**Kick-off: window cleaning robot**

A household brand that sells only online wants a square, corded robot that cleans tall windows, inside and out, for people who can't reach them safely. It drives itself over the pane, wets it and wipes it. Plan on 50,000 a year. The shop price is about $150, so the factory cost should stay under $45.

What it has to do:

- Fit within 270 x 270 mm and stand no more than 95 mm high, for narrow panes and a small carton.
- Weigh no more than 1.8 kg dry, and carry 0.1 kg of water.
- Travel at 80 mm/s or more, also straight up a wet pane.
- Work on framed panes and on panes with a free edge.
- Stay on the glass for at least 20 minutes if the mains fail.
- Take a 110 N pull at the handle, and a 300 N jerk on the safety rope.

Two things come from the brand's accessory range. The adapter gives 24 V and 72 W through a 5.5 x 2.1 mm twist-lock plug. The safety rope ends in a swivel with an M5 stud. Both must be fitted from outside, without opening the robot.

Most returns in this trade are for parcels that were dropped and for water in the electrics. The packed robot must survive a fall of 0.8 m, and water spilt while filling must not get inside. The owner must be able to take the cleaning cloth off for washing without tools.

We mould plastics and assemble by hand. Our toolroom builds moulds with two side slides at most, and the line has no room for wet glue to set.

**Design reasoning**

**What the pane asks for**

The hardest job is climbing with full tanks. I aim at 1.6 kg dry, so the full robot weighs 1.7 x 9.81 = 17 N. A wet cloth pressed on with 25 N drags with 15 N at a friction of 0.6, and corner feelers add about 2 N. A climb therefore takes about 34 N. After that come the power cut, the pull at the handle and the fall on the rope.

Magnets would need a second body behind the glass. Two spinning suction discs are a real option. Side by side in 270 mm they can be 135 mm each, and with cloth rings 27 mm wide their openings come to about 100 cm2. But then the wet cloth must both wipe and grip. I choose one central fan, a cloth round its opening, and a rubber track on each side. The opening of 92 x 147 mm gives 134 cm2. Cloth lies ahead of and behind each track, so the rubber runs on wiped glass.

If the pad were fixed to the chassis, its thickness would decide how much load the tracks get. So the pad sits on a floating carrier with 3 mm of travel, sealed to the chassis by a silicone lip. The vacuum inside that lip, over 208 cm2, loads the tracks. At 4.0 kPa that is 83 N, less 16 N for the carrier and foot springs, which leaves 67 N on the treads. The pad gets 12 N from its springs and the rest from the vacuum under it, 25 N in all.

An 80 mm impeller at 25,000 rpm has a tip speed of 105 m/s. With a pressure coefficient of 0.6 that gives 1.2 x 105² x 0.6 = 7.9 kPa, for taking hold and for leaks. Cleaning needs only 17,800 rpm. At full suction the fan draws 2.7 A and the logic 0.1 A. Both track motors would add 0.92 A and pass the adapter's 3 A, so they wait until the robot has hold.

**Climbing, and not sliding back**

Each track must give 17 N at a wheel radius of 21.5 mm, or 0.37 N m. A brushed 24 V motor is the cheap choice, and gives 8 mN m at 8,000 rpm. A single worm stage of 42:1 would give 0.34 N m even without losses, which is too little. I add a planetary stage with a 14-tooth sun and a 46-tooth ring, for 180:1 in all. At 42% efficiency that makes 0.6 N m at 44 rpm: 28 N a track and 100 mm/s.

Spur gears would lose less, but they would need a brake that also holds in a power cut. The worm's lead angle is 4.8 degrees, so it holds by itself while the friction in its mesh stays above about 0.08. Two small ball bearings take its thrust, one for each direction. The worm is turned brass. Its wheel is acetal, moulded with a plain rim and then hobbed, because helical teeth wouldn't leave a plain mould. The gear case is PA6-GF30 with the ring gear moulded in.

The belt is a stock T5 timing belt with glass cords, and a ribbed tread is vulcanised on its back. It runs on acetal wheels at fixed centres of 52.5 mm, with no tensioner. The right-hand module, turned half round, is the left-hand one. One set of moulds makes both, which helps the $45.

**A power cut**

At 2.8 kPa, treads and pad press with 42 + 21 N, so a friction of 0.27 holds the 17 N. The fan then takes 14 W and the logic about 2.4 W. A 14.8 V, 500 mAh pack holds 7.4 Wh, which lasts 27 minutes. A boost converter would let me use a plain 24 V fan motor, but it costs money. I have the motor wound for 1,500 rpm/V instead. At 12 V its no-load speed is 18,000 rpm, and it needs 14,900.

**Water beside electronics**

Two polycarbonate tanks lie at front and rear. At 128 mm long and 23 mm deep, each would hold 44 ml, 6 ml too little. So they are 136 mm long, which just fits between the cover's screw towers, and 26 mm deep. The front leads pass under their tank through two notches in a chassis brace. Each tank feeds two piezo mesh discs through felt wicks, and its wall slopes by 30 degrees to aim the mist at the glass. Lids and nozzle seats are welded by ultrasound, since wet glue has no place on the line. Each filler sits in a well that drains into the neck, and foam seals the cover to the tank round neck and window. The discs sit in silicone holders whose spouts seal on the nozzle funnels. The fan's damp air leaves through a closed duct and the floor.

**Edges, hands and the rope**

Each corner has a roller on a sprung bracket. The roller stands 2.5 mm outside the body and slides in by 2.5 mm along the diagonal. Inside it a domed foot drops when it passes a free edge. Each movement has its own switch. When a foot's axis reaches the edge, the suction opening is still 38 mm inside it, or 0.38 s at full speed.

A rigid handle with 20 mm for fingers and 5 mm for itself, over a 70 mm crown, would use up the whole 95 mm before the feet are counted. A strap lies at 80.5 mm, and its slotted ends slip so that four fingers get about 19 mm under it. Leather alone would stretch, so a 0.5 mm spring steel band carries the pull.

The plug and the rope enter from the top face, because the cover's two slides are spent on the nozzle openings. Both sit in a bridge of 1.5 mm steel. With 300 N on it, the strip beside the rope's hole would see 2.2 N m on a section of 2 mm3, about 1,100 MPa, and yield. So a collar on the cover backs the bridge round the hole and takes the pull.

Cover, chassis and carrier are PC-ABS, for the dropped parcel. Two deep beams in the chassis carry the vacuum load to the tracks.

**Wiring, assembly and service**

Every harness ends in a keyed plug on the main board, and several run past the fan through combs. A silicone tube takes the chamber's pressure to a sensor under the board.

Track modules, tanks and fan are built and tested on the bench. Brackets and tanks go into the chassis first. It is then turned over for rollers, feet and carrier, and turned back for fan, tracks and boards. The cover follows, then the nozzle bezels, eight screws from below and the pad. For service, the pad peels off its hook tape, the nozzle bezels are prised out, and the same eight screws free the cover.

**Against the brief**

- Size: met, 245 x 245 mm over the rollers for 270 x 270, and 82 mm from the dropped feet to the strap for 95.
- Mass: not shown. 1.6 kg is my aim; the pieces, screws and wires must still be added up against 1.8 kg.
- Speed: to be tested. The drive gives 100 mm/s with torque to spare, but 34 N on 67 N needs a friction of 0.51, and a soapy pane may not give it. If the tracks slip, the fan must run faster on climbs.
- Water: not shown. Filled level, it comes to 2 x 50 = 100 ml by calculation, with nothing to spare; filling is still to be tested. Inside, a tank is 131.6 mm long, 24 mm deep and on average 16.5 mm wide, which makes 52 ml below its lid. The lid's rim and the fibres of the felt take nearly 2 ml of that. Another 6 ml in its window fills only if the robot is tilted to let the air out; a vent there, or a deeper tank, must give the margin.
- Framed and free edges: to be tested on real panes.
- Power cut: to be tested. A fresh pack lasts 27 minutes by calculation, but an old or cold pack, the grip on a soapy pane and the greased worm's hold under vibration are still to be proved. A worm that creeps needs a smaller lead angle; poor grip needs more vacuum and a larger pack. Twenty minutes at 16.4 W take 5.5 Wh; on less, the robot could fall from a tall window soon after the mains fail. So before each start, and again after a cut, the controller gauges the pack and refuses to drive, with the fan left on, unless it will last twenty minutes at the measured draw. I accept the cost of a gauge chip on the main board for this, because voltage alone says too little about a worn pack.
- Adapter: met, 2.8 A x 24 V = 67 W at most, of 72 W, through the twist-lock socket.
- Rope: the M5 thread is met. The 300 N jerk is to be tested, because it ends in the plastic cover and its screws. The sideways pull on the stud, as the robot hangs, must be worked out first.
- Handle: 110 N puts 77 N on each of the strap's four eyes; to be tested.
- Dropped parcel: to be tested. A roller pushed fully in still stands 0.7 mm proud, so the carton must hold the skirt.
- Spills: to be tested.
- Washable cloth: met, the pad peels off by hand.
- Moulds: the cover takes the two side slides allowed; the toolroom must confirm the other pieces.
- No wet glue: met, with welds, screws, snaps and self-adhesive backs.
- Cost: not costed. Pieces and hand assembly must be priced against the $45. The shared track module, brushed motors, stock belt and fan winding serve it.

The fixed belt centres stay open: nothing takes up a stretched belt. Its slack must be worked out, and if teeth can jump, the idler's pin needs an adjustable seat.

The pack check is part of the controller's program and has no shape in the model that follows. It must be in before release, and tried on worn and cold packs.

design.py (build123d, millimetres) builds the pieces and their assembly, and ends with product, the parts list, where each made piece names the folder of its shop programs. Its other words: bodies: what moves as one, the first standing still; joins: how the copies of a body hold; joints: a tree, each at 0 in the pose drawn; couples: gears, screws, belts and cables; followers: pushed along until they touch; springs: their two ends; cables: drawn only; order: each copy with the way it comes from, and how far; show: about six seconds of the product at work; stands: false if it is held, hung or bolted down; planet: wheels on a carrier; bends: pressed aside as the other moves; yearly: how many are made in a year; spec: the ratings, loads, sizes and flows of such a product; drives: what moves each axis; tools: tool points with their payload. Part 1 of 4:

FILE: design.py
"""Square window cleaning robot: a fan holds it on the pane, two tracks drag a pad, four atomisers wet the glass.

Sizes are in the robot's own frame: X along the handle, Y the way it drives, Z away from the glass, zero in the
middle of the free pad face. PANE stands it upright, as on a window.
"""
import math
from functools import cache

from build123d import *


ADD, CUT, KEEP = Mode.ADD, Mode.SUBTRACT, Mode.INTERSECT
WALL, RIB = 2, 1.3
DRAFT, RIB_DRAFT = 1, 0.6
SHUT_OFF = 4  # lean of the faces on which the halves of a mould close
GATE_SINK, GATE_H = 0.5, 1  # a gate on a face that fits or runs lies in a pocket, for its vestige
COVE, THIN_COVE, ROOT = WALL / 2, 0.75, WALL / 4  # inside radii: between walls, between thin walls, at the foot of a rib
GAP = 0.2  # between mouldings that fit into each other
SCREW, PILOT, CLEAR, BOSS = 2.9, 2.35, 3.2, 6  # thread-forming screws
SMALL_SCREW, SMALL_PILOT, SMALL_CLEAR, SMALL_BOSS = 2.2, 1.8, 2.5, 4.6
WASHER_D, WASHER_T = 9, 0.8  # captive on its screw
WELD_W, WELD_H, WELD_SHEAR = 0.5, 0.3, 0.25  # ultrasonic welds: width of an energy director, collapse, step of a shear joint
BOARD_T, BOARD_HOLE = 1.6, 2.4

# Cover
BODY, BODY_R = 240, 11
SKIRT_Z, RIM_Z, ROOF = 20, 60, 2.5
DOME_HALF, DOME_RISE = 117.5, 10
DOME_SHAPE = {2: 0.15, 4: 0.35, 6: 0.5}  # power: share of the fall from crown to crease
RECESS_L, RECESS_W, RECESS_Z, BEAD_W, BEAD_H = 208, 66, 61, 1.4, 0.4
WELL_L, WELL_W = 84, 50  # opening over the fan motor
PORT_X, PORT_PITCH, PORT_D, PORT_TOP = -110.5, 21, 9.6, 5.2  # the top is measured from the anchor
PORTS = [(PORT_X, s * PORT_PITCH / 2) for s in (1, -1)]
COVER_SCREWS = [(i * x, j * y) for x, y in ((108, 74), (74, 108)) for i in (1, -1) for j in (1, -1)]
COVER_SCREW_Z, TOWER_BORE = 48, 7.2

# Handle
INSERT_SINK, POCKET_Z = 0.6, 62.5
CAP_W, CAP_RISE = 38, 7.3
LONG_CAP, SHORT_CAP = (54, 99), (-73, -99)  # mouth, tip
STRAP_X = (LONG_CAP[0] + SHORT_CAP[0]) / 2
STRAP_W, STRAP_TOP, STRAP_R, LEATHER_T, CORE_T = 32, 80.5, 340, 2, 1.5
STRAP_HALF, STRAP_EYE, STRAP_SLIP, STRAP_EYE_Y, STRAP_CORNER = 79, 68, 5, 7.5, 4  # the ends under the caps
BAND_W, BAND_T, BAND_CORNER = 27, 0.5, 2  # spring steel between leather and core
STRAP_SLOT_X, STRAP_SLOT_L = STRAP_EYE + GAP + STRAP_SLIP / 2, BOSS + 2 * GAP + STRAP_SLIP
STRAP_SCREWS = [(STRAP_X + i * STRAP_EYE, j * STRAP_EYE_Y) for i in (1, -1) for j in (1, -1)]
STITCH_PITCH, STITCH_EDGE = 3, 1.6
INSERT_GATE, CAP_GATE = (LONG_CAP[0] + 12, 0), 4.5  # the caps' is measured from the mouth
BUTTON_X, BUTTON_D = 78.5, 16
BUTTON_SEAT_Z, BUTTON_BOARD_Z, BUTTON_SCREW_Y, BUTTON_WEB, BUTTON_GAP = 72.5, 64.6, 12.6, 2.2, 0.4
TACT_H, TACT_BODY_H, TACT_TRAVEL = 4.3, 3.4, 0.3
BUTTON_TRAVEL = BUTTON_GAP + TACT_TRAVEL
BUTTON_BOARD_L, BUTTON_BOARD_W, BUTTON_WIRE_Y, WIRE_FORK_Y = 15, 31, -6.5, 21

# Tanks and spray
WINDOW_X, WINDOW_Y, WINDOW_L, WINDOW_W = 27, 100, 72, 19
FILL_X, FILL_TIP, FILL_BACK, FILL_SIDE, FILL_PROUD = -33, 22.5, 15, 11.6, 2.2
FILL_TAB_X, FILL_TAB_GAP = -21, 0.8  # the tip stands clear of the cover, for a fingernail
NECK_X, NECK_D, NECK_Z, VENT_D = -30, 8.6, 60.5, 0.6
TETHER_X, TETHER_D, TETHER_BARB, HINGE_X, HINGE_T = -41.5, 2.6, 0.8, (-39.3, -36.5), 1.2
SPILL_Z, SPILL_WALL, SPILL_GASKET_T, SPILL_GASKET_W = NECK_Z - 1.8, 1.4, 2.5, 2.4  # the cover's seal on a tank
NOZZLE_PITCH, NOZZLE_Z, MOUTH_W, MOUTH_H, THROAT_D = 39, 40, 29, 21, 10
BEZEL_L, BEZEL_H, BEZEL_LEDGE, BEZEL_LIP, THROAT_LAND = 88, 30, 3.5, 1.1, 1.3
ARM_W, ARM_T, BARB, CATCH_Z, PRY_W, PRY_H = 5.8, 1.1, 0.5, -7.2, 5, 0.8  # the bezel's snaps
BEZEL_GATE = (NOZZLE_PITCH / 4, (GAP - BEZEL_H) / 2)
TANK_L, TANK_IN, TANK_OUT, TANK_Z, TANK_TOP = 136, 84, 112, 29, 55  # 50 ml of water below the lid
SPRAY_TILT, PIEZO_Z, PIEZO_D, PIEZO_T = 30, 44, 16, 0.6
HOLDER_D, HOLDER_BORE, HOLDER_H, SEAT_H, RETAINER_W, RETAINER_PAD, OUTLET_D = 18.4, 12, 5.1, 4.5, 21, 0.6, 9
HOLDER_SHOULDER, HOLDER_BEAD_D, HOLDER_BEAD_ROOT, HOLDER_BEAD_FLAT = 3.5, 14.8, 1.4, 0.4
SPOUT_D, SPOUT_LIP, SPOUT_PRESS, THROAT_Z = 12.8, 0.5, 0.5, SEAT_H + WALL + 0.3
WICK_D, WICK_STRIP_L, WICK_STRIP_W, WICK_STRIP_T = 7, 131.4, 19, 2
NOZZLES = [(s * NOZZLE_PITCH / 2, 0) for s in (1, -1)]
RETAINER_SCREWS = [(x, 0) for x in (-35, 0, 35)]
SEAT_STUDS, SEAT_L, SEAT_T, STUD_R, STUD_CONE = [(s * 41, 0) for s in (1, -1)], 90, 1.8, 2, 35
TANK_FEET = [(s * 50, 91.5) for s in (1, -1)]

# Chassis
FLOOR_Z, CHASSIS_INSET = 14, 0.7
DECK_Z = FLOOR_Z + WALL
GRILLE_D, GRILLE_PROUD, GRILLE_HOLE, GRILLE_RINGS, GRILLE_STEP = 70, 0.4, 2.4, 7, 4.55
LABEL_W, LABEL_Y, LABEL_CORNER, MARK_DEPTH = 56, (-48, -76), 5, 0.3
MASTER_AT, MASTER_EARS, MASTER_Z, MASTER_TRAVEL, STICKER_AT = (113.4, -5), 10, 22, 1.5, (113.4, -20)
EXHAUST_X, EXHAUST_Y = (58, 73), (-49, -37)
COOLING_INLETS, SLOT_W, SLOT_PITCH = [(-88, s * 69.5) for s in (1, -1)], 3.6, 5.2
SPEAKER_AT, SPEAKER_D, SPEAKER_H = (-66, 42), 20, 5
BATTERY_AT, BATTERY_L, BATTERY_W, BATTERY_PAD_T = (-6, -68), 54, 29, 2
ANCHOR_T, ANCHOR_TOP, ANCHOR_FOOT_Z, ANCHOR_LEG_Y, ANCHOR_END_Y = 1.5, 57.2, 30, 20, 32.5
ANCHOR_X, ANCHOR_W, ANCHOR_HEAD_W, ANCHOR_HEAD_Y, ANCHOR_CORNER = -113.4, 6.8, 12.4, 16.5, 0.8
SOCKET_HOLE, ROPE_HOLE, ROPE_THREAD, ROPE_SOCKET_L = 8.1, 7.1, 5, 6  # the rope's socket is a self-clinching standoff M5
ANCHOR_SCREWS = [(ANCHOR_X, s * 28) for s in (1, -1)]
NIPPLE_AT, NIPPLE_D, NIPPLE_Z, NIPPLE_L = (-14, 75.5), 3, 25, 5.3
BEAM_T, BEAM_H, BRACE_T, BRACE_H, LOW_RIB_H = 2, 21, 1.6, 12.5, 4.6
BEAM_IN, BEAM_OUT, BEAM_END_X, BRACE_Y = (44, 52.3), (68, 62.7), 114, 83.5  # knees beside fan and tracks

# Pad and its carrier
CLOTH_T, FOAM_T, TAPE_T, BINDING_W = 2, 1, 1, 2.3
STIFFENER_H, STIFFENER_PITCH = 2.4, 21
CARRIER_Z, CARRIER_TOP = CLOTH_T + FOAM_T + TAPE_T, 11
FLOAT = FLOOR_Z - CARRIER_TOP
OPENING_W, OPENING_L, OPENING_R = 92, 147, 13
PAD_NOTCH_X, PAD_NOTCH_L, CORNER_CUT, LEDGE_STEP = 80, 121, 16, 1.5
EDGE_WALL, EDGE_SLOT, EDGE_PITCH, SIDE_RIBS = 1.3, 1.6, 21, (55, 71, 84)
POSTS = [(i * 66, j * 78) for i in (1, -1) for j in (1, -1)]
POST_D, POST_TOP = 6.4, 24
SEAL_W, SEAL_L, SEAL_R, SEAL_FOOT, SEAL_FLARE, SEAL_LIP, GROOVE_H = 100, 177, 21.5, 2, 4.5, 0.9, 2.4
LAND_W, LAND_BEAD = 4.6, 0.3  # the carrier's seal on the pad

# Corner sensors; x runs outward along the diagonal from the roller's axis
CORNER = 111.5
ROLLER_D, ROLLER_Z, ROLLER_TOP, COLLAR_Z, ROLLER_SLOT, ROLLER_RIBS = 22, 2.5, 13.8, 10.6, (8.4, 9.8), 8
FOOT_D, FOOT_Z, FOOT_TOP, FOOT_DROP = 14, -1.5, 4, 4
AXLE_D, AXLE_Z, WEB_Z, STEM_D, HUB_Z, FOOT_SEAT_Z = 8, 8.3, 9.5, 4.6, 20, 1.2
CAM_D, CAM_H, CAM_LAND, CAM_RAMP = 9.4, 6, 4, 45
BUMP, GUIDE_X, GUIDE_Z, BRACKET_W, BRACKET_END, FORK_X, BUMP_SPRING_D = 2.5, -23, FLOOR_Z - 0.2, 19, -36, -28.5, 4
CORNER_BOARD_X, CORNER_BOARD_W, CORNER_BOARD_Z = (-36, -6), 21, 22
CORNER_PLUG_X = -21
CORNER_SCREWS = [(CORNER_PLUG_X, s * 7) for s in (1, -1)]
SWITCH_L, SWITCH_W, SWITCH_H, SWITCH_PIN, SWITCH_PIN_X = 13.3, 4.9, 5.3, 5.08, -7.5
PLUNGER_D, PLUNGER_IN, PLUNGER_OUT, PLUNGER_STROKE = 2, 2, 2.3, 2.1  # trips at 0.8 +-0.2; cam and wall press it 1.75 and 1.9
CORNER_SWITCHES = [(-5.25, 0), (BRACKET_END + 0.3, 180)]  # drop, bump: x of the face, angle

# Track module; x runs along the track, y up from the axles, z outward from the inner shell
TRACK_PITCH, BELT_W, BELT_R, BELT_Z, TRACK_OPENING = 189, 24, 24, 1.5, (26, 102)
TREAD_W, TREAD_DEPTH, TREAD_GROOVES = 19, 0.7, 85
BELT_PITCH, BELT_TEETH, WHEEL_TEETH, BELT_TOOTH_H, BELT_BACK, TOOTHED_W = 5, 48, 27, 1.2, 1, 20  # timing belt T5-240
AXLE_X = (BELT_TEETH - WHEEL_TEETH) * BELT_PITCH / 4
PITCH_R = WHEEL_TEETH * BELT_PITCH / math.tau
WHEEL_R, WHEEL_W = PITCH_R - 0.43, 23
RIM_R, FLANGE_R, FLANGE_Z, FLANGE_LAND = WHEEL_R - 4.2, WHEEL_R + 0.8, TOOTHED_W / 2 + 0.15, 1
AXLES_Z, BAY_W = BELT_Z + BELT_R, BELT_W + 2
SHELL_X, SILL = (TRACK_PITCH - BAY_W) / 2, DECK_Z - AXLES_Z
HOOD_R, HOOD_T = 26.5, 1.7
PIN_D, PIN_END, DRIVE_PIN_L, IDLER_PIN_L, PIN_BOSS_Z = 3, 26.7, 50, 32, 21.5  # ISO 2338
SUN, PLANET, RING, GEAR_MODULE, WORM_WHEEL, WORM_MODULE, WORM_D = 14, 16, 46, 0.5, 42, 0.6, 7.2
PLANET_ORBIT, PLANET_W, PLANET_Z, PLANET_PIN, PLANET_RECESS = (SUN + PLANET) * GEAR_MODULE / 2, 6.8, -11.7, 4, 6
RATIO = WORM_WHEEL * (1 + RING / SUN)
WORM_Y, WORM_Z, WORM_WHEEL_W = (WORM_WHEEL * WORM_MODULE + WORM_D) / 2, -15, 6
WORM_L, WORM_HUB, WORM_HUB_D, WORM_COLLAR, WORM_COLLAR_D, WORM_BORE = 12, 4, 5.4, 0.75, 4.2, 1.95
HUB_BEARING, TAIL_BEARING, BEARING_FIT = (4, 9, 4), (3, 7, 3), 0.005  # 684 and 683: bore, outside, width; journals k5
WORM_END, LEAD_ANGLE, WORM_PLAY = AXLE_X + WORM_L / 2, math.degrees(math.atan(WORM_MODULE / WORM_D)), 0.02
HUB_BEARING_X, TAIL_BEARING_X = AXLE_X - WORM_L / 2 - WORM_HUB - HUB_BEARING[2], WORM_END + WORM_COLLAR
CUP_R, CUP_BORE, SPIDER_D, JOURNAL_D, SQUARE, SQUARE_END, IDLER_HUB_D = 15.2, 13.6, 20.6, 10.2, 7, 13, 7.6
MOTOR_D, MOTOR_FLATS, MOTOR_L, MOTOR_X, MOTOR_NOSE, MOTOR_TAIL, MOTOR_SHAFT_L = 24.2, 18.3, 30.5, 9.5, 6.2, 10, 15
GEAR_SCREWS = [(-14, -1.4), (22, 26.6), (AXLE_X + 18.7, 0)]
GEAR_PEGS, PEG_D, PEG_L = [(2, -1.4), (40.4, WORM_Y)], 2.5, 2.5
SHELL_SCREWS, SHELL_BOSS, SPIGOT, SPIGOT_SLOT = [(s * 48, 22) for s in (1, -1)], 5.6, 1, 0.8
LUG_X, LUG_END, LUG_Y, LUG_T, LUG_ZS = 57, 61, -2.5, 2.5, (-6.5, 21)

# Fan, all of it
IMPELLER_D, EYE_D, BLADES, BLADE_T, BLADE_H, BLADE_SINK, DISC_T, IMPELLER_Z = 80, 26, 9, 1.3, 4.5, 0.4, 1.5, 30
VANES, VANE_R, VANE_H, VENT_R, VENT_HOLE = 6, (12, 28), 1.5, 13, 2.5  # the motor's cooling; three small vents meter its air
GUARD_R, GUARD_TOP, LEAD_X = (20.2, 22.1), 61, 23.7
SHAFT_FLAT, SHAFT_COLLAR_D, SHAFT_THREAD_L, M4_WASHER, M4_NUT = 1.5, 6, 6.8, (9, 4.3, 0.8), (7, 3.2, 5)
VOLUTE_R, TONGUE_R, TONGUE_ANGLE = -EXHAUST_Y[0], 42, -40
DUCT_Z, VOLUTE_TOP, GASKET_T, GASKET_SQUEEZE, GASKET_W = 21, 34, 3, 1.15, 5
FAN_EARS, FAN_EAR_W = [(36, 36), (-37.5, 37.5), (-38.5, -38.5), (44, -30)], 9.4
CLIP_XS, CLIP_Y, FAN_SOCKET = (30.5, 34.5), -6, (14, -21.5)
FAN_MOTOR_Z, FAN_SCREW_R, FAN_FLANGE_T, FAN_NOSE_D, FAN_SHAFT_D, FAN_SOCKET_TOP = 41.5, 23, 2, 16, 4, 10.2

# Main board, all of it
MAIN_X, MAIN_Y, MAIN_Z = (-54, 54), (26, 81), 40.5
MAIN_ON_FAN, MAIN_ON_POSTS = [(s * 22, 30.5) for s in (1, -1)], [(s * 49, 76) for s in (1, -1)]
JST = {"PH": (2.0, 3.9, 4.5, 8), "XH": (2.5, 4.9, 5.75, 9.8), "VH": (3.96, 3.9, 8.5, 16.5), "NV": (5.0, 5.0, 8.5, 17)}  # pitch, length beyond the pins, width, mated height
PLUGS = {  # series, poles, x, y, angle
    "supply": ("VH", 2, -48.6, 48.5, 90), "left track": ("PH", 6, -49, 35.5, 90), "speaker": ("PH", 2, -49, 57.5, 90),
    "corner 2": ("PH", 3, -49, 66, 90), "master": ("NV", 2, -27.7, 39.8, 0), "right track": ("PH", 6, 49, 35.5, 90),
    "corner 1": ("PH", 3, 49, 66, 90), "corner 3": ("PH", 3, -40, 30.5, 0), "battery": ("XH", 3, -11, 31, 0),
    "fan": ("XH", 4, 8, 31, 0), "corner 4": ("PH", 3, 40, 30.5, 0), "rear spray": ("PH", 4, -41.5, 58.6, 90),
    "front spray": ("PH", 4, 33, 76.5, 0), "button": ("PH", 5, 41.5, 58, 90),
}


# ---------------------------------------------------------------- outlines and features
def polar(r, angle):
    return r * math.cos(math.radians(angle)), r * math.sin(math.radians(angle))


def disc(d, *at):
    with BuildSketch() as s, Locations(*(at or [(0, 0)])):
        Circle(d / 2)
    return s.sketch


def rect(w, h, r=0, *at):
    with BuildSketch() as s, Locations(*(at or [(0, 0)])):
        RectangleRounded(w, h, r) if r else Rectangle(w, h)
    return s.sketch


def span(x0, x1, y0, y1, r=0):
    return rect(abs(x1 - x0), abs(y1 - y0), r, ((x0 + x1) / 2, (y0 + y1) / 2))


def oval(length, width, *at, angle=0):
    with BuildSketch() as s, Locations(*(at or [(0, 0)])):
        SlotOverall(length, width, rotation=angle)
    return s.sketch


def link(a, b, width):
    """A bar with round ends from a to b."""
    a, b = Vector(a), Vector(b)
    return oval((b - a).length + width, width, (a + b) / 2, angle=math.degrees(math.atan2(b.Y - a.Y, b.X - a.X)))


def poly(*points):
    turn = sum(a[0] * b[1] - a[1] * b[0] for a, b in zip(points, points[1:] + points[:1]))
    with BuildSketch() as s:
        Polygon(*(points if turn > 0 else points[::-1]), align=None)
    return s.sketch


def eased(outline, r, where=lambda v: True):
    """The outline with its corners rounded."""
    def sharp(v):
        a, b = [e.tangent_at(0 if (e @ 0 - Vector(v)).length < 1e-4 else 1) for e in s.edges() if e.distance_to(v) < 1e-4][:2]
        return abs(a.dot(b)) < 0.98

    with BuildSketch() as s:
        add(outline)
        fillet([v for v in s.vertices() if where(v) and sharp(v)], r)
    return s.sketch


def grown(outline, by, corners=Kind.INTERSECTION):
    with BuildSketch() as s:
        add(outline)
        offset(amount=by, kind=corners)
    return s.sketch


def band(quarter, width):
    """A closed band through the points of one quarter, mirrored in both axes."""
    half = [*quarter, *[(-x, y) for x, y in quarter[::-1]]]
    loop = poly(*half, *[(-x, -y) for x, y in half])
    return grown(loop, width / 2) - grown(loop, -width / 2)


def prism(outline, z0, z1, lean=DRAFT, mode=ADD, on=Plane.XY):
    """Extrudes the outline from z0 to z1; it narrows on the way by the draft angle."""
    root, solids = on.offset(z0), []
    for face in (root * outline).faces():
        solid = Solid.extrude(face, on.z_dir * (z1 - z0))
        sides = [f for f in solid.faces() if abs(f.normal_at().dot(on.z_dir)) < 0.5]
        solids.append(solid.draft(sides, root, lean if z1 > z0 else -lean) if lean else solid)
    add(solids, mode=mode)


def pocket(outline, z0, z1, r=COVE, lean=DRAFT):
    """Cuts a drafted pocket from its mouth z0 to its floor z1, with a radius round the floor."""
    with BuildPart(mode=Mode.PRIVATE) as room:
        prism(outline, z0, z1, lean)
        fillet(level(room, z1), r)
    add(room.part, mode=CUT)


def footed(outline, z0, z1, r=ROOT, lean=RIB_DRAFT):
    """Drafted ribs or tubes that stand on the face at z0, with a radius round their feet."""
    with BuildPart(mode=Mode.PRIVATE) as ribs:
        prism(outline, z0, z1, lean)
        feet = level(ribs, z0)
        prism(grown(outline, r + 0.1, Kind.ARC), z0, z0 - math.copysign(r, z1 - z0), 0)
        fillet([e for e in level(ribs, z0) if e in feet], r)
    add(ribs.part)


def spun(profile, *at, mode=ADD, on=Plane.XY):
    """Revolves a profile of (r, z) points about Z, at each place."""
    solid = Solid.revolve(Plane.XZ * poly(*profile).face(), 360, Axis.Z)
    add([on * Pos(*p) * solid for p in at or [(0, 0)]], mode=mode)


def bore(d, z0, z1, *at, lead=0.3, lean=0, on=Plane.XY):
    """Holes from the mouth z0 to z1, with a lead-in; they narrow on the way by the draft angle."""
    step, taper = math.copysign(lead, z1 - z0), abs(z1 - z0) * math.tan(math.radians(lean))
    spun([(0, z0), (d / 2 + lead, z0), (d / 2, z0 + step), (d / 2 - taper, z1), (0, z1)], *at, mode=CUT, on=on)


def axle_hole(z0, z1):
    """A drafted bore that runs on a pin, closest at z1."""
    bore(PIN_D + 0.1 + 2 * abs(z1 - z0) * math.tan(math.radians(RIB_DRAFT)), z0, z1, lead=0.15, lean=RIB_DRAFT)


def bosses(at, z0, z1, depth, d=BOSS, pilot=PILOT, on=Plane.XY):
    """Screw bosses from z0 to z1, d across at the top, with their pilot holes."""
    prism(disc(d, *at), z1, z0, -RIB_DRAFT, on=on)
    bore(pilot, z1, z1 - math.copysign(depth, z1 - z0), *at, lean=RIB_DRAFT, on=on)


def gate_pocket(at, width, z0, z1):
    """A pocket for an edge gate in a wall that runs along X."""
    prism(rect(width, 2 * GATE_SINK, 0, at), z0, z1, 0, CUT)


def director(outline, z):
    """An energy director: a ridge round the outline, with its tip at z."""
    prism(grown(outline, WELD_W / 2) - grown(outline, -WELD_W / 2), z + WELD_H, z, 32)


def level(part, z):
    return part.edges().filter_by(lambda e: abs(e.bounding_box().min.Z - z) < 1e-3 and abs(e.bounding_box().max.Z - z) < 1e-3)


def gear(teeth, module, play=0.06, tip=1, root=1.25):
    """An involute outline, 20 degrees, with a tooth on +X; play comes off the tooth's thickness."""
    r, pressure = teeth * module / 2, math.radians(20)
    base, top, low = r * math.cos(pressure), r + tip * module, r - root * module
    inv = lambda a: math.tan(a) - a
    half = lambda q: math.degrees((math.pi * module / 2 - play) / (2 * r) + inv(pressure) - inv(math.acos(base / max(q, base))))
    flank, step = [max(base, low), r, top], 360 / teeth
    with BuildSketch() as s:
        with BuildLine():
            for a in (k * step for k in range(teeth)):
                for side in (-1, 1):
                    ThreePointArc(*[polar(q, a + side * half(q)) for q in flank])
                    if low < base:
                        Line(polar(low, a + side * half(low)), polar(base, a + side * half(base)))
                ThreePointArc(polar(top, a - half(top)), polar(top, a), polar(top, a + half(top)))
                ThreePointArc(polar(low, a + half(low)), polar(low, a + step / 2), polar(low, a + step - half(low)))
        make_face()
    return s.sketch


def dome_z(x, y):
    return RIM_Z + DOME_RISE * (1 - sum(share * ((x / DOME_HALF) ** n + (y / DOME_HALF) ** n) for n, share in DOME_SHAPE.items()))


@cache
def under_dome(lift=0):
    """All that lies under the cover's dome, raised by lift. It meets the flat rim in a rounded square."""
    steps = [BODY * (k / 16 - 0.5) * 1.02 for k in range(17)]
    skin = Face.make_surface_from_array_of_points([[(x, y, dome_z(x, y) + lift) for x in steps] for y in steps], tol=1e-3, min_deg=6, max_deg=6)
    return Solid.extrude(skin, (0, 0, -RIM_Z))


def domed(outline, z, lift, lean=DRAFT):
    """A drafted body that stands at z and ends in the dome's surface, raised by lift."""
    with BuildPart() as p:
        prism(outline, z, RIM_Z + DOME_RISE + lift + 1, lean)
        add(under_dome(lift), mode=KEEP)
    return p.part


def crown_edges(part):
    return part.faces().filter_by(GeomType.BSPLINE).sort_by(SortBy.AREA)[-1].outer_wire().edges()


def square(inset):
    return rect(BODY - 2 * inset, BODY - 2 * inset, BODY_R - inset)


def opening(by=0):
    return rect(OPENING_W + 2 * by, OPENING_L + 2 * by, OPENING_R + by)


def seal_line(by=0):
    return rect(SEAL_W + 2 * by, SEAL_L + 2 * by, SEAL_R + by)


def track_span(by=0):
    return [span(s * (TRACK_PITCH - TRACK_OPENING[0]) / 2, s * ((TRACK_PITCH + TRACK_OPENING[0]) / 2 + by), -TRACK_OPENING[1] / 2, TRACK_OPENING[1] / 2) for s in (1, -1)]


HALF_TURNS = [Rot(0, 0, 0), Rot(0, 0, 180)]
CORNERS = [Rot(0, 0, a) * Pos(CORNER, CORNER) * Rot(0, 0, 45) for a in (0, 90, 180, 270)]
MODULE = Plane((SHELL_X, 0, AXLES_Z), x_dir=(0, 1, 0), z_dir=(1, 0, 0))
WORM_AXIS = Plane((0, WORM_Y, WORM_Z), x_dir=(0, 1, 0), z_dir=(1, 0, 0))
SKIRT = Plane((0, BODY / 2 - (NOZZLE_Z - SKIRT_Z) * math.tan(math.radians(DRAFT)), NOZZLE_Z), x_dir=(-1, 0, 0), z_dir=(0, *polar(1, DRAFT)))
SPRAY = Plane((0, TANK_OUT - (TANK_TOP - PIEZO_Z) * math.tan(math.radians(SPRAY_TILT)), PIEZO_Z), x_dir=(-1, 0, 0), z_dir=(0, *polar(1, -SPRAY_TILT)))
OUTLETS = Plane(SPRAY.origin, x_dir=(-1, 0, 0), z_dir=(0, 1, 0))
TANK_BACK = Plane((0, TANK_IN + WALL + (TANK_TOP - PIEZO_Z) * math.tan(math.radians(DRAFT)), PIEZO_Z), x_dir=(-1, 0, 0), z_dir=SKIRT.z_dir)
PLUNGER_AXIS = Plane((0, 0, SWITCH_H / 2), x_dir=(0, 1, 0), z_dir=(1, 0, 0))
BUTTON_FACE, BUTTON_TOP = dome_z(BUTTON_X, 0) + CAP_RISE - 0.3, BUTTON_BOARD_Z + BOARD_T
LUGS = [(s * (SHELL_X + z), j * LUG_X) for s in (1, -1) for z in LUG_ZS for j in (1, -1)]
NUT_SEAT_Z = IMPELLER_Z - BLADE_H
FAN_ANGLES = (30, 150, 270)
FAN_SCREWS, FAN_VENTS = [polar(FAN_SCREW_R, a) for a in FAN_ANGLES], [polar(VENT_R, a + 60) for a in FAN_ANGLES]
MASTER_SCREWS = [(MASTER_AT[0], MASTER_AT[1] + s * MASTER_EARS) for s in (1, -1)]
TANK_SCREWS = [(s * x, s * y) for s in (1, -1) for x, y in TANK_FEET]
BUTTON_SCREWS = [(BUTTON_X, s * BUTTON_SCREW_Y) for s in (1, -1)]


# ---------------------------------------------------------------- cover and handle
def teardrop(y, by=0):
    kite = poly((FILL_TIP, 0), (-1, FILL_SIDE), (-FILL_BACK, 0), (-1, -FILL_SIDE))
    kite = eased(eased(eased(kite, 3.2, lambda v: v.X > 5), 6, lambda v: v.X < -10), 9, lambda v: abs(v.Y) > FILL_SIDE - 0.1)
    return Pos(FILL_X, y) * (grown(kite, by) if by else kite)


def window(y, by=0):
    return oval(WINDOW_L + 2 * by, WINDOW_W + 2 * by, (WINDOW_X, y))


@cache
def cover_body(inset, drop):
    """The outside of the cover, or the room in it, which lies inset inside the skirt and drop under the top."""
    with BuildPart() as p:
        prism(square(inset), SKIRT_Z, RIM_Z - drop)
        fillet(level(p, RIM_Z - drop), 0.8)
        add(domed(square(1.8 + inset), RIM_Z - drop, -drop, 0))
    return p.part


def bezel_hole():
    with BuildPart() as p:
        prism(oval(BEZEL_L, BEZEL_H), 1, -BEZEL_LIP, 0, on=SKIRT)
        prism(oval(BEZEL_L, BEZEL_H) & (rect(BEZEL_L - 2 * BEZEL_LEDGE, BODY) + rect(BODY, ARM_W + 2 * GAP)), 0, -WALL - 0.01, 0, on=SKIRT)
    return p.part


def make_cover():
    with BuildPart() as p:
        add(cover_body(0, 0))
        add(domed(oval(RECESS_L + 2 * BEAD_W, RECESS_W + 2 * BEAD_W), RECESS_Z + 1, BEAD_H, 0))
        add(cover_body(WALL, ROOF), mode=CUT)
        add(domed(oval(RECESS_L + 2 * WALL, RECESS_W + 2 * WALL), RECESS_Z - WALL, -WALL / 2, -DRAFT))
        fillet(p.edges(Select.NEW), COVE)
        fillet(level(p, RECESS_Z - WALL), COVE)
        prism(oval(RECESS_L, RECESS_W), RECESS_Z, STRAP_TOP, -DRAFT, CUT)
        fillet(level(p, RECESS_Z), COVE)
        prism(disc(6, INSERT_GATE), RECESS_Z, RECESS_Z - GATE_SINK - GAP, 45, CUT)  # room for the vestige of the insert's gate
        prism(oval(WELL_L, WELL_W) + rect(11, 7, 2, (BUTTON_X, BUTTON_WIRE_Y)), RECESS_Z, RECESS_Z - WALL, 0, CUT)
        prism(disc(CLEAR, *STRAP_SCREWS), RECESS_Z, RECESS_Z - WALL, 0, CUT)
        add([domed(disc(PORT_D + 2.4, port), ANCHOR_TOP, -ROOF / 2, -DRAFT) for port in PORTS])  # collars that back the anchor in a fall
        prism(disc(PORT_D, *PORTS), ANCHOR_TOP, RIM_Z + DOME_RISE, -RIB_DRAFT, CUT)
        for y in (WINDOW_Y, -WINDOW_Y):  # a well under each plug drains into the neck; it and the window's collar seal on the tank
            add([domed(outline, SPILL_Z, -ROOF / 2, -DRAFT) for outline in (teardrop(y, GAP + SPILL_WALL), window(y, SPILL_WALL))])
            prism(window(y), SPILL_Z, RIM_Z + DOME_RISE, -RIB_DRAFT, CUT)
            prism(teardrop(y, GAP), NECK_Z, RIM_Z + DOME_RISE, -RIB_DRAFT, CUT)
            bore(NECK_D + 2 * WALL + 2 * GAP, SPILL_Z, NECK_Z, (NECK_X, y))
            bore(TETHER_D, NECK_Z, SPILL_Z, (TETHER_X, y))
        catches = [span(s * (BEZEL_L / 2 + 0.1), s * (BEZEL_L / 2 + 1.2), SKIRT.origin.Y + CATCH_Z + 0.1, SKIRT.origin.Y - WALL / 2) for s in (1, -1)]
        prism(Sketch() + [turn * rib for turn in HALF_TURNS for rib in catches], NOZZLE_Z - ARM_W, RIM_Z - 0.4, -RIB_DRAFT)  # ribs for the bezels' barbs
        prism(rect(RIB, 5, 0, *[(BUTTON_X + s * 1.65, WIRE_FORK_Y) for s in (1, -1)]), RECESS_Z - WALL, RECESS_Z - WALL - 2.5)  # grips the button's wires
        add([turn * bezel_hole() for turn in HALF_TURNS], mode=CUT)
        bosses(COVER_SCREWS, RIM_Z + 0.3, COVER_SCREW_Z, 11.3)
    return p.part


def cap_outline(cap, by=0):
    mouth, tip = cap
    way = math.copysign(1, tip - mouth)
    centre = tip - way * CAP_W / 2
    return eased((disc(CAP_W + 2 * by, (centre, 0)) & span(centre, tip + way * CAP_W, -CAP_W, CAP_W)) + span(mouth - way * by, centre, -CAP_W / 2 - by, CAP_W / 2 + by), max(1.5 + by, 1.4))


def strap_z(x):
    return STRAP_TOP - STRAP_R + math.sqrt(STRAP_R**2 - (x - STRAP_X) ** 2)


def make_insert():
    with BuildPart() as p:
        add(domed(oval(RECESS_L - GAP, RECESS_W - GAP), RECESS_Z, -INSERT_SINK, RIB_DRAFT))
        chamfer(level(p, RECESS_Z), COVE)  # clears the radius in the cover's recess
        room = oval(RECESS_L - 2 * WALL, RECESS_W - 2 * WALL) & span(SHORT_CAP[1] + 8, LONG_CAP[1] - 8, -RECESS_W, RECESS_W)
        room = domed(eased(room - cap_outline(LONG_CAP, WALL) - cap_outline(SHORT_CAP, WALL), COVE + 2 * GAP), RECESS_Z, -INSERT_SINK - WALL)
        add(room.fillet(COVE, crown_edges(room)), mode=CUT)
        for cap in (LONG_CAP, SHORT_CAP):
            prism(cap_outline(cap, GAP / 2), POCKET_Z, STRAP_TOP, -RIB_DRAFT, CUT)
        for mouth, tip in (LONG_CAP, SHORT_CAP):  # sills and ribs on which the strap lies
            for x, width in ((0.2, STRAP_W), (8, 6)):
                x = mouth + math.copysign(x, tip - mouth)
                prism(rect(1.5, width, 0, (x, 0)), POCKET_Z, strap_z(x) - LEATHER_T - CORE_T, RIB_DRAFT)
        prism(disc(CLEAR, *STRAP_SCREWS) + rect(11, 7, 2, (BUTTON_X, BUTTON_WIRE_Y)), POCKET_Z, RECESS_Z, 0, CUT)
    return p.part


def strap_mouth(cap):
    """The strap's way through a cap's end wall. Its jambs lean, for the mould's halves close on them"""
    with BuildPart() as p:
        prism(rect(4, STRAP_W + 2 * GAP, 0, (cap[0], 0)), strap_z(cap[0]) + GAP, POCKET_Z, -SHUT_OFF)
    return p.part


def cap_gate(cap):
    mouth, tip = cap
    return mouth + math.copysign(CAP_GATE, tip - mouth), CAP_W / 2


def cap_shell(cap):
    """A cap's shell, with the mouth for the strap and the two bosses that pass through its eyes."""
    mouth, tip = cap
    with BuildPart() as p:
        add(domed(cap_outline(cap), POCKET_Z, CAP_RISE))
        fillet(crown_edges(p), 0.7)
        room = domed(cap_outline(cap, -1.6), POCKET_Z, CAP_RISE - 1.6)
        add(room.fillet(THIN_COVE, crown_edges(room)), mode=CUT)
        add(strap_mouth(cap), mode=CUT)
        gate_pocket(cap_gate(cap), 4, POCKET_Z, POCKET_Z + GATE_H)
        eyes = [s for s in STRAP_SCREWS if s[0] * mouth > 0]
        top = dome_z(*eyes[0]) + CAP_RISE
        bosses(eyes, top - 0.7, POCKET_Z, top - 1.5 - POCKET_Z, BOSS - 0.6)
    return p.part


def make_short_cap():
    with BuildPart() as p:
        add(cap_shell(SHORT_CAP))
    return p.part


def make_long_cap():
    with BuildPart() as p:
        add(cap_shell(LONG_CAP))
        add(domed(disc(BUTTON_D + 3, (BUTTON_X, 0)), BUTTON_SEAT_Z, CAP_RISE - 1, 0))
        prism(disc(BUTTON_D + 2 * GAP, (BUTTON_X, 0)), BUTTON_SEAT_Z, STRAP_TOP, -RIB_DRAFT, CUT)
        top = dome_z(*BUTTON_SCREWS[0]) + CAP_RISE - 1
        bosses(BUTTON_SCREWS, top, BUTTON_TOP, 7.8, SMALL_BOSS, SMALL_PILOT)
    return p.part


def make_button():
    """Lies flush in the long cap, with a dished face and a mark that the lamp shines through. At rest its post is clear of the switch."""
    top, flange, r, post = BUTTON_FACE, BUTTON_SEAT_Z - 1.3, BUTTON_D / 2, BUTTON_TOP + TACT_H + BUTTON_GAP
    with BuildPart() as p:
        with BuildSketch(Plane.XZ):
            with BuildLine():
                Polyline((0, top - 0.8), (0, post), (1.6, post), (1.7, top - BUTTON_WEB), (2.9, top - BUTTON_WEB), (r - 1.4, top - 1.9),
                         (r - 1.3, flange), (r + 1.2, flange), (r + 1.2, BUTTON_SEAT_Z), (r, BUTTON_SEAT_Z), (r - 0.05, top - 0.2), (r - 0.5, top))
                TangentArc((0, top - 0.8), (r - 0.5, top), tangent=(1, 0))
            make_face()
        revolve(axis=Axis.Z)
        prism(rect(7, 2 * BUTTON_SCREW_Y - 2) - disc(BUTTON_D), flange, BUTTON_SEAT_Z, 0)  # forks that straddle the cap's bosses
        prism(disc(SMALL_BOSS + 0.6, (0, BUTTON_SCREW_Y), (0, -BUTTON_SCREW_Y)), flange, BUTTON_SEAT_Z, 0, CUT)
        prism(rect(4.6, 2.2, 0.3, (4.6, 0)), top, top - 0.9, 0, CUT)
    return p.part


def strap_layer(outer_r, thickness, width=STRAP_W, corner=STRAP_CORNER):
    """One layer of the strap, arched about Y, crown at z = 0. The eyes are slots, so that it lifts 19 clear for four fingers."""
    sweep = math.degrees(STRAP_HALF / STRAP_R)
    with BuildPart() as p:
        with BuildSketch(Plane.XZ):
            with BuildLine():
                arcs = [CenterArc((0, -STRAP_R), r, 90 - sweep, 2 * sweep) for r in (outer_r, outer_r - thickness)]
                for end in (0, 1):
                    Line(arcs[0] @ end, arcs[1] @ end)
            make_face()
        extrude(amount=width / 2, both=True)
        chamfer(p.edges().filter_by(GeomType.LINE).filter_by(lambda e: abs(e.length - thickness) < 0.01), corner)
        for s in (1, -1):
            face = Plane((Pos(0, 0, -STRAP_R) * Rot(0, s * math.degrees(STRAP_SLOT_X / STRAP_R), 0) * Pos(0, 0, STRAP_R)))
            prism(oval(STRAP_SLOT_L, BOSS, (0, STRAP_EYE_Y), (0, -STRAP_EYE_Y)), 1, -5, 0, CUT, face)
    return p.part


def make_strap():
    return strap_layer(STRAP_R, LEATHER_T)


def make_strap_core():
    return strap_layer(STRAP_R - LEATHER_T, CORE_T)


def make_strap_band():
    """Carries the pull from boss to boss: 77 N on an eye that bears over 1.5 kN. The seams bed it into the leather."""
    return strap_layer(STRAP_R - LEATHER_T + BAND_T, BAND_T, BAND_W, BAND_CORNER)


def make_seam():
    """A row of stitches along the strap's edge; the thread between them lies in the leather."""
    count, step = int((LONG_CAP[0] - STRAP_X - 2) / STITCH_PITCH), math.degrees(STITCH_PITCH / STRAP_R)
    at = lambda k, h: (polar(STRAP_R + h, 90 - k * step)[0], polar(STRAP_R + h, 90 - k * step)[1] - STRAP_R)
    top = [at(k + d, h) for k in range(-count, count + 1) for d, h in ((-0.36, -0.1), (-0.26, 0.22), (0.26, 0.22), (0.36, -0.1))]
    with BuildPart() as p:
        prism(poly(*top, *[at(k, -0.35) for k in range(count, -count - 1, -2)]), -0.25, 0.25, 0, on=Plane.XZ)
    return p.part


# ---------------------------------------------------------------- tanks and spray
def funnels(depth):
    """Both nozzle funnels, whose throats face the glass and end in a straight land: their inside at depth 0, their outside at 1."""
    wall, land = 1.5 * depth, THROAT_LAND * (1 - depth)
    throat = SKIRT.location.inverse() * SPRAY.offset(THROAT_Z).location
    with BuildPart() as p:
        for x, _ in NOZZLES:
            with BuildSketch(Plane((x, 0, -WALL * depth))):
                Ellipse(MOUTH_W / 2 + wall / 4, MOUTH_H / 2 + wall / 2)
            with BuildSketch(Plane(Pos(0, 0, land) * throat * Pos(x, 0))) as neck:
                Circle(THROAT_D / 2 + wall)
            loft()
            if land:
                extrude(neck.sketch, land, (0, 0, -1))
    return p.part


def bezel_arm():
    """A tapered spring arm at the bezel's end. The back of its barb slopes at 60 degrees and lets go at about 20 N."""
    r, crest, tip = (BEZEL_H - GAP) / 2, CATCH_Z - 0.3, CATCH_Z - 2.8
    with BuildPart() as p:
        spun([(r - ARM_T - 0.1, -BEZEL_LIP), (r, -BEZEL_LIP), (r + 0.06, CATCH_Z), (r + GAP / 2 + BARB, crest), (r + GAP / 2 + BARB, crest - 0.4), (r - 0.3, tip), (r - ARM_T + 0.1, tip)], ((BEZEL_L - BEZEL_H) / 2, 0))
        prism(rect(10, ARM_W, 0, (BEZEL_L / 2, 0)), -BEZEL_LIP, tip, SHUT_OFF, KEEP)
    return p.part


def make_bezel():
    """The oval plate in the skirt, its face at z = 0."""
    with BuildPart() as p:
        prism(oval(BEZEL_L - GAP, BEZEL_H - GAP), 0, -BEZEL_LIP, 0)
        chamfer(level(p, 0), 0.35)
        prism(oval(BEZEL_L - GAP, BEZEL_H - GAP) & rect(BEZEL_L - 2 * BEZEL_LEDGE - GAP, BODY), -BEZEL_LIP, -WALL, 0)
        add(funnels(1))
        add(funnels(0), mode=CUT)
        add([turn * bezel_arm() for turn in HALF_TURNS])
        prism(rect(PRY_W, 2 * PRY_H, 0, (0, (GAP - BEZEL_H) / 2)), 0, -WALL, 0, CUT)  # a blade prises it out here
        gate_pocket(BEZEL_GATE, 4.5, -WALL, -BEZEL_LIP)
    return p.part


def tank_body(inset):
    with BuildPart() as p:
        prism(span(-TANK_L / 2 + inset, TANK_L / 2 - inset, TANK_IN + inset, TANK_OUT + 5), TANK_TOP, TANK_Z + inset)
        split(bisect_by=SPRAY.offset(-inset), keep=Keep.BOTTOM)
        fillet(p.edges() - level(p, TANK_TOP), COVE + WALL - inset)
    return p.part


def make_tank():
    """The same at both ends. Its sloped wall meets the floor at 120 degrees and aims the mist at the glass."""
    with BuildPart() as p:
        add(tank_body(0))
        add(tank_body(WALL), mode=CUT)
        prism(disc(OUTLET_D, *NOZZLES), 4, -7, mode=CUT, on=OUTLETS)
        prism(disc(2 * STUD_R, *SEAT_STUDS), 0, SEAT_T - GAP, STUD_CONE, on=SPRAY)  # cones that locate the nozzle seat
        bosses(TANK_FEET, TANK_Z, DECK_Z, 9)
    return p.part


def seat_outline(inset=0):
    return oval(SEAT_L - 2 * inset, 10 - 2 * inset) + disc(HOLDER_D + 3 - 2 * inset, *NOZZLES)


def make_nozzle_seat():
    """Welded on the tank's sloped wall: a ring round each outlet, and the retainer's bosses."""
    with BuildPart() as p:
        prism(seat_outline(), SEAT_T, WELD_H, -DRAFT)
        director(seat_outline(0.65), 0)
        prism(disc(2 * STUD_R + 0.1, *SEAT_STUDS), 0, SEAT_T, 0, CUT)
        prism(disc(HOLDER_D + 3, *NOZZLES), SEAT_T, SEAT_H)
        prism(disc(HOLDER_D + 0.3, *NOZZLES), SEAT_H, 0, mode=CUT)
        prism(rect(2.4, 4, 0, *[(x, -HOLDER_D / 2 - 1) for x, _ in NOZZLES]), SEAT_H, SEAT_T, mode=CUT)  # ways for the leads
        bosses(RETAINER_SCREWS, SEAT_T, SEAT_H + RETAINER_PAD, SEAT_H + RETAINER_PAD, SMALL_BOSS, SMALL_PILOT)
    return p.part


def tank_mouth(inset):
    return span(-TANK_L / 2 + inset, TANK_L / 2 - inset, TANK_IN + inset, TANK_OUT - 1.6 * inset, max(3.5 - inset, 0.6))


def make_front_lid():
    """With the level window and the filler neck."""
    with BuildPart() as p:
        prism(tank_mouth(0) + window(WINDOW_Y, SPILL_GASKET_W - 0.1), TANK_TOP + WELD_H, TANK_TOP + WALL)
        director(tank_mouth(WALL / 2), TANK_TOP)
        prism(tank_mouth(WALL + 0.1) - tank_mouth(WALL + 1.4), TANK_TOP + WELD_H, TANK_TOP - 0.7, 0)  # locates it for welding
        add(domed(window(WINDOW_Y, -0.05), TANK_TOP + WALL, -0.5))
        footed(window(WINDOW_Y, -0.05), TANK_TOP + WALL, SPILL_Z, lean=DRAFT)  # under the gasket
        add(domed(window(WINDOW_Y, -1.6), TANK_TOP + WALL, 0, 0.6))
        room = domed(window(WINDOW_Y, -WALL - 1.4), TANK_TOP - 1.2, -WALL)
        add(room.fillet(COVE, crown_edges(room)), mode=CUT)
        prism(disc(NECK_D + 2 * WALL, (NECK_X, WINDOW_Y)), TANK_TOP + WALL, NECK_Z)
        bore(NECK_D, NECK_Z, TANK_TOP, (NECK_X, WINDOW_Y), lead=0.5, lean=DRAFT)
    return p.part


def make_rear_lid():
    with BuildPart() as p:
        add(make_front_lid())
        mirror(about=Plane.XZ, mode=Mode.REPLACE)
    return p.part

def make_spill_gasket():
    """Lies on the lid round neck and window, and keeps spilt water out of the housing. Drawn free; on the welded tank the cover squeezes it by 20%."""
    neck = NECK_D + 2 * WALL
    with BuildPart() as p:
        outline = window(0, SPILL_GASKET_W) + disc(neck + 2 * SPILL_GASKET_W, (NECK_X, 0)) + span(NECK_X, WINDOW_X, -2, 2)
        prism(outline - window(0) - disc(neck, (NECK_X, 0)), 0, SPILL_GASKET_T, 0)
    return p.part


def plug_strip(x0, x1, y=WINDOW_Y):
    return span(x0, x1, y - FILL_SIDE, y + FILL_SIDE)


def make_front_plug():
    """Lifted by its tip, it folds back on a thin hinge; a barbed peg keeps its heel in the cover."""
    with BuildPart() as p:
        add(domed(teardrop(WINDOW_Y), NECK_Z, FILL_PROUD))
        fillet(crown_edges(p), 0.8)
        add(domed(plug_strip(FILL_TAB_X, FILL_X + FILL_TIP), NECK_Z, FILL_TAB_GAP), mode=CUT)
        add(domed(plug_strip(*HINGE_X), NECK_Z, FILL_PROUD - HINGE_T), mode=CUT)
        r, end = NECK_D / 2 + 0.25, NECK_Z - 4  # the stopper's wall is squeezed by a sixth
        spun([(0, NECK_Z), (r - 1.6, NECK_Z), (r - 1.5, end), (r - 0.6, end), (r, end + 1), (r, NECK_Z + 0.5), (0, NECK_Z + 0.5)], (NECK_X, WINDOW_Y))
        prism(disc(VENT_D, (NECK_X, WINDOW_Y)), NECK_Z, RIM_Z + DOME_RISE, 0, CUT)  # lets air in as the water goes
        r, barb, end = TETHER_D / 2 + 0.15, TETHER_D / 2 + TETHER_BARB, TANK_TOP + WALL + 0.1  # the peg seals its hole
        spun([(0, NECK_Z), (0, end), (r - 0.4, end), (barb, SPILL_Z - 0.5), (barb, SPILL_Z), (r, SPILL_Z), (r, NECK_Z)], (TETHER_X, WINDOW_Y))
    return p.part


def make_rear_plug():
    with BuildPart() as p:
        add(make_front_plug())
        mirror(about=Plane.XZ, mode=Mode.REPLACE)
    return p.part


def make_holder():
    """A silicone ring whose groove grips the atomiser's rim; the retainer presses only the bead over that rim, which has room to bulge.
    Its spout passes through the retainer and is drawn into the bezel's funnel, so that no water runs inside."""
    low, high, r, inner, spout = (SEAT_H - PIEZO_T) / 2, (SEAT_H + PIEZO_T) / 2, HOLDER_D / 2, HOLDER_BORE / 2, THROAT_D / 2 + 0.4
    bead, root, flat, tip = HOLDER_BEAD_D / 2, HOLDER_BEAD_ROOT / 2, HOLDER_BEAD_FLAT / 2, THROAT_Z + SPOUT_PRESS
    with BuildPart() as p:
        spun([(inner, 0), (r, 0), (r, HOLDER_SHOULDER), (SPOUT_D / 2, HOLDER_SHOULDER), (spout + SPOUT_LIP, tip), (spout, tip), (spout, high),
              (PIEZO_D / 2, high), (PIEZO_D / 2, low), (inner, low)])
        spun([(bead - root, HOLDER_SHOULDER), (bead + root, HOLDER_SHOULDER), (bead + flat, HOLDER_H), (bead - flat, HOLDER_H)])
        prism(span(-0.8, 0.8, 0.3 - PIEZO_D / 2, -r - 1), HOLDER_H, low - 0.4, 0, CUT)  # way for the leads
    return p.part


def make_retainer():
    with BuildPart() as p:
        prism(oval(2 * RETAINER_SCREWS[-1][0] + 10, RETAINER_W), 0, WALL)
        prism(disc(SPOUT_D + GAP, *NOZZLES), 0, WALL, -DRAFT, CUT)
        prism(disc(SMALL_BOSS + 2.6, *RETAINER_SCREWS), WALL, WALL + RETAINER_PAD)
        prism(disc(SMALL_BOSS + 2 * GAP, *RETAINER_SCREWS), 0, RETAINER_PAD, 0, CUT)
        prism(disc(SMALL_CLEAR, *RETAINER_SCREWS), 0, WALL + RETAINER_PAD, 0, CUT)
    return p.part


def make_wick_strip():
    """Lines the tank's back wall from end to end, so that some of it is wet however the robot stands. Its holes grip the wicks."""
    with BuildPart() as p:
        prism(rect(WICK_STRIP_L, WICK_STRIP_W, 2) - disc(WICK_D - 0.6, *NOZZLES), 0, WICK_STRIP_T, 0)
    return p.part


def make_wick():
    """Leads the water from the strip to an atomiser. The tank's back wall, into which it is drawn 0.4, presses it on the disc."""
    with BuildPart() as p:
        prism(disc(WICK_D), TANK_BACK.origin.Y - 0.4 - OUTLETS.origin.Y, WICK_D, 0, on=OUTLETS)
        split(bisect_by=SPRAY.offset((SEAT_H - PIEZO_T) / 2), keep=Keep.BOTTOM)
    return p.part


# ---------------------------------------------------------------- chassis, carrier and pad
def make_chassis():
    inner = BODY / 2 - CHASSIS_INSET - WALL
    row = lambda x, y: [(x + k * SLOT_PITCH, y) for k in (-1, 0, 1)]
    with BuildPart() as p:
        prism(square(CHASSIS_INSET), SKIRT_Z, FLOOR_Z, 2)
        fillet(level(p, FLOOR_Z), 0.8)
        prism(square(CHASSIS_INSET + WALL), SKIRT_Z, DECK_Z, 2, CUT)
        tongues = rect(14, 1.6, 0, (-44, inner - 0.3), (56, inner - 0.3))  # they centre the cover
        prism(Sketch() + [Rot(0, 0, a) * tongues for a in (0, 90, 180, 270)], DECK_Z, SKIRT_Z + 3)
        # The glass side: inlet grille, label field, master switch, track openings
        prism(disc(GRILLE_D), FLOOR_Z, FLOOR_Z - GRILLE_PROUD, 20)
        x, (near, far) = LABEL_W / 2, LABEL_Y
        label = poly((x, near), (x, far), (-x, far), (-x, near - LABEL_CORNER), (LABEL_CORNER - x, near))
        prism(label + rect(9, 13, 3, STICKER_AT) + oval(10.5, 8, MASTER_AT, angle=90), FLOOR_Z, FLOOR_Z + MARK_DEPTH, 0, CUT)
        prism(oval(8.6, 6.2, MASTER_AT, angle=90), FLOOR_Z, DECK_Z, 0, CUT)
        for hole, turn in zip(track_span(), HALF_TURNS):
            prism(hole + turn * span(SHELL_X + WORM_Z - 7.5, SHELL_X + 1, AXLE_X - 12.8, AXLE_X + 12.8, 0), FLOOR_Z, DECK_Z, 0, CUT)
        # Towers for the cover's screws and guides for the carrier
        footed(disc(TOWER_BORE + 3.4, *COVER_SCREWS), DECK_Z, COVER_SCREW_Z)
        prism(disc(TOWER_BORE, *COVER_SCREWS), FLOOR_Z, COVER_SCREW_Z - WALL, RIB_DRAFT, CUT)
        bore(CLEAR, COVER_SCREW_Z - WALL, COVER_SCREW_Z, *COVER_SCREWS)
        footed(disc(POST_D + 4, *POSTS), DECK_Z, POST_TOP)
        bore(POST_D + 0.4, FLOOR_Z, POST_TOP, *POSTS, lead=0.5, lean=RIB_DRAFT)
        # Two beams carry the vacuum from the floor to the tracks; braces and low ribs keep the floor flat at the seal
        (x, y), rim, cell = BEAM_IN, GRILLE_D + 2 * GASKET_W + 1, rect(BATTERY_L + 2 * GAP, BATTERY_W + 2, 0, BATTERY_AT)
        beams = band([(BODY, BEAM_OUT[1]), BEAM_OUT, BEAM_IN], BEAM_T) & rect(2 * BEAM_END_X, BODY)
        braces = band([BEAM_OUT, (x, BRACE_Y)], BRACE_T) - rect(BODY, 2 * BEAM_OUT[1])
        cross_ribs = [(i * x, j * (y + BRACE_Y) / 2) for i in (1, -1) for j in (1, -1)] + [(BATTERY_AT[0] + s * (BATTERY_L / 2 + GAP + BRACE_T / 2), -(y + BRACE_Y) / 2) for s in (1, -1)]
        braces += rect(BRACE_T, BRACE_Y - y, 0, *cross_ribs)  # two of them are the battery's cradle
        tank_rests = rect(BRACE_T, 14, 0, *[(i * 38, j * (BRACE_Y + 7)) for i in (1, -1) for j in (1, -1)])
        footed(eased(beams + braces + tank_rests, ROOT + GAP), DECK_Z, DECK_Z + BRACE_H)
        prism(eased(beams, ROOT + GAP), DECK_Z, DECK_Z + BEAM_H, RIB_DRAFT)
        prism(eased(tank_rests, ROOT + GAP), DECK_Z, TANK_Z, RIB_DRAFT)
        prism(rect(5, 3, 0, *[(u, BRACE_Y) for u, _ in NOZZLES]), TANK_Z, TANK_Z - 4, RIB_DRAFT, CUT)  # ways for the front atomisers' leads
        prism(rect(BEAM_T, 4, 0, *[(u, math.copysign(BEAM_OUT[1] - 1.8, v)) for u, v in LUGS]), DECK_Z, AXLES_Z + LUG_Y - 0.5, RIB_DRAFT)
        ribs = rect(RIB, 2 * inner + 0.6, 0, *[(k * 1.5 * STIFFENER_PITCH, 0) for k in (-1, 0, 1)]) - grown(cell, 0.6) + rect(120, RIB, 0, (0, 108), (0, -108))
        prism(ribs - disc(rim + RIB), DECK_Z, DECK_Z + LOW_RIB_H - 1)
        prism(rect(BRACE_T, 2 * y, 0, (x, 0), (-x, 0)) + rect(2 * x, RIB) + disc(rim + 2 * RIB) - disc(rim), DECK_Z, DECK_Z + LOW_RIB_H)  # the ring locates the gasket
        # Bosses for fan, board, tracks, anchor and master switch
        prism(disc(FAN_EAR_W - 1.2, *FAN_EARS), DECK_Z, DUCT_Z)
        bosses(FAN_EARS, DUCT_Z, DUCT_Z + WALL, 8)
        bosses(MAIN_ON_POSTS, DECK_Z, MAIN_Z, 6.5, SMALL_BOSS + 0.4, SMALL_PILOT)
        bosses(LUGS, DECK_Z, AXLES_Z + LUG_Y, 8)
        bosses(ANCHOR_SCREWS, DECK_Z, ANCHOR_FOOT_Z, 9.5, BOSS - 0.6)
        bosses(MASTER_SCREWS, DECK_Z, MASTER_Z, 6.5, SMALL_BOSS, SMALL_PILOT)
        for turn in HALF_TURNS:  # ribs that locate a track module
            prism(turn * rect(RIB, 12, 0, (SHELL_X - WALL - GAP - RIB / 2, -12), (SHELL_X + BAY_W + WALL + GAP + RIB / 2, 42), (SHELL_X + BAY_W + WALL + GAP + RIB / 2, -42)), DECK_Z, DECK_Z + 2.5)
        prism(disc(BOSS + 3, *TANK_SCREWS) - disc(BOSS + 2 * GAP, *TANK_SCREWS), DECK_Z, DECK_Z + 2)
        prism(disc(CLEAR, *TANK_SCREWS), FLOOR_Z, DECK_Z, 0, CUT)
        # Corner guides, each with a wall for the spring and the bump switch
        slots, wall = link((0, 0), (-BUMP, 0), AXLE_D + 0.3) + link((GUIDE_X, 0), (GUIDE_X - BUMP, 0), BOSS + 0.1), BRACKET_END - BUMP
        prism(Sketch() + [corner * slots for corner in CORNERS], FLOOR_Z, DECK_Z, 0, CUT)
        stop = span(wall, wall - 1.6, -8, 8) + span(wall - 1, wall - 5, -0.7, 0.7)
        prism(Sketch() + [corner * stop for corner in CORNERS], DECK_Z, CORNER_BOARD_Z + BOARD_T + SWITCH_H, RIB_DRAFT)
        # Speaker seat, slots for exhaust and cooling air, and the pressure nipple, whose cone finds the sensor's tube
        prism(disc(SPEAKER_D + 3, SPEAKER_AT) - disc(SPEAKER_D + GAP, SPEAKER_AT), DECK_Z, DECK_Z + 3)
        prism(Pos(*SPEAKER_AT) * disc(3.6, (0, 0), *[polar(5.6, 30 + 60 * k) for k in range(6)]), FLOOR_Z, DECK_Z, 0, CUT)
        prism(rect(SLOT_W, EXHAUST_Y[1] - EXHAUST_Y[0], 1, *row(sum(EXHAUST_X) / 2, sum(EXHAUST_Y) / 2)), FLOOR_Z, DECK_Z, 0, CUT)
        prism(rect(SLOT_W, 7, 1, *[slot for inlet in COOLING_INLETS for slot in row(*inlet)]), FLOOR_Z, DECK_Z, 0, CUT)
        r, tip = NIPPLE_D / 2, NIPPLE_Z + NIPPLE_L
        spun([(0, DECK_Z), (2.6, DECK_Z), (2.45, NIPPLE_Z), (r + 0.05, NIPPLE_Z), (r, tip - 1.8), (r - 0.55, tip), (0, tip)], NIPPLE_AT)
        spun([(0, FLOOR_Z), (1.2, FLOOR_Z), (1.05, NIPPLE_Z - WALL), (0.6, NIPPLE_Z - 1.5), (0.52, tip), (0, tip)], NIPPLE_AT, mode=CUT)
        # The grille's seven rings of holes
        holes = [polar(k * GRILLE_STEP, 60 * n / k) for k in range(1, GRILLE_RINGS + 1) for n in range(6 * k)]
        prism(disc(GRILLE_HOLE, *holes), FLOOR_Z - GRILLE_PROUD, DECK_Z, 0, CUT)
    return p.part


def cross(inset, notch_x, notch_l, r):
    """The square less its four corners and the two track notches."""
    half, cut = BODY / 2 - inset, CORNER_CUT + inset
    corners = rect(4 * cut + 20, 4 * cut + 20, cut, *[(i * (CORNER + cut + 10), j * (CORNER + cut + 10)) for i in (1, -1) for j in (1, -1)])
    notches = rect(BODY, notch_l + 2 * inset, 0, *[(s * (notch_x - inset + BODY / 2), 0) for s in (1, -1)])
    shape = rect(2 * half, 2 * half) - corners - notches
    return eased(shape, r) if r else shape
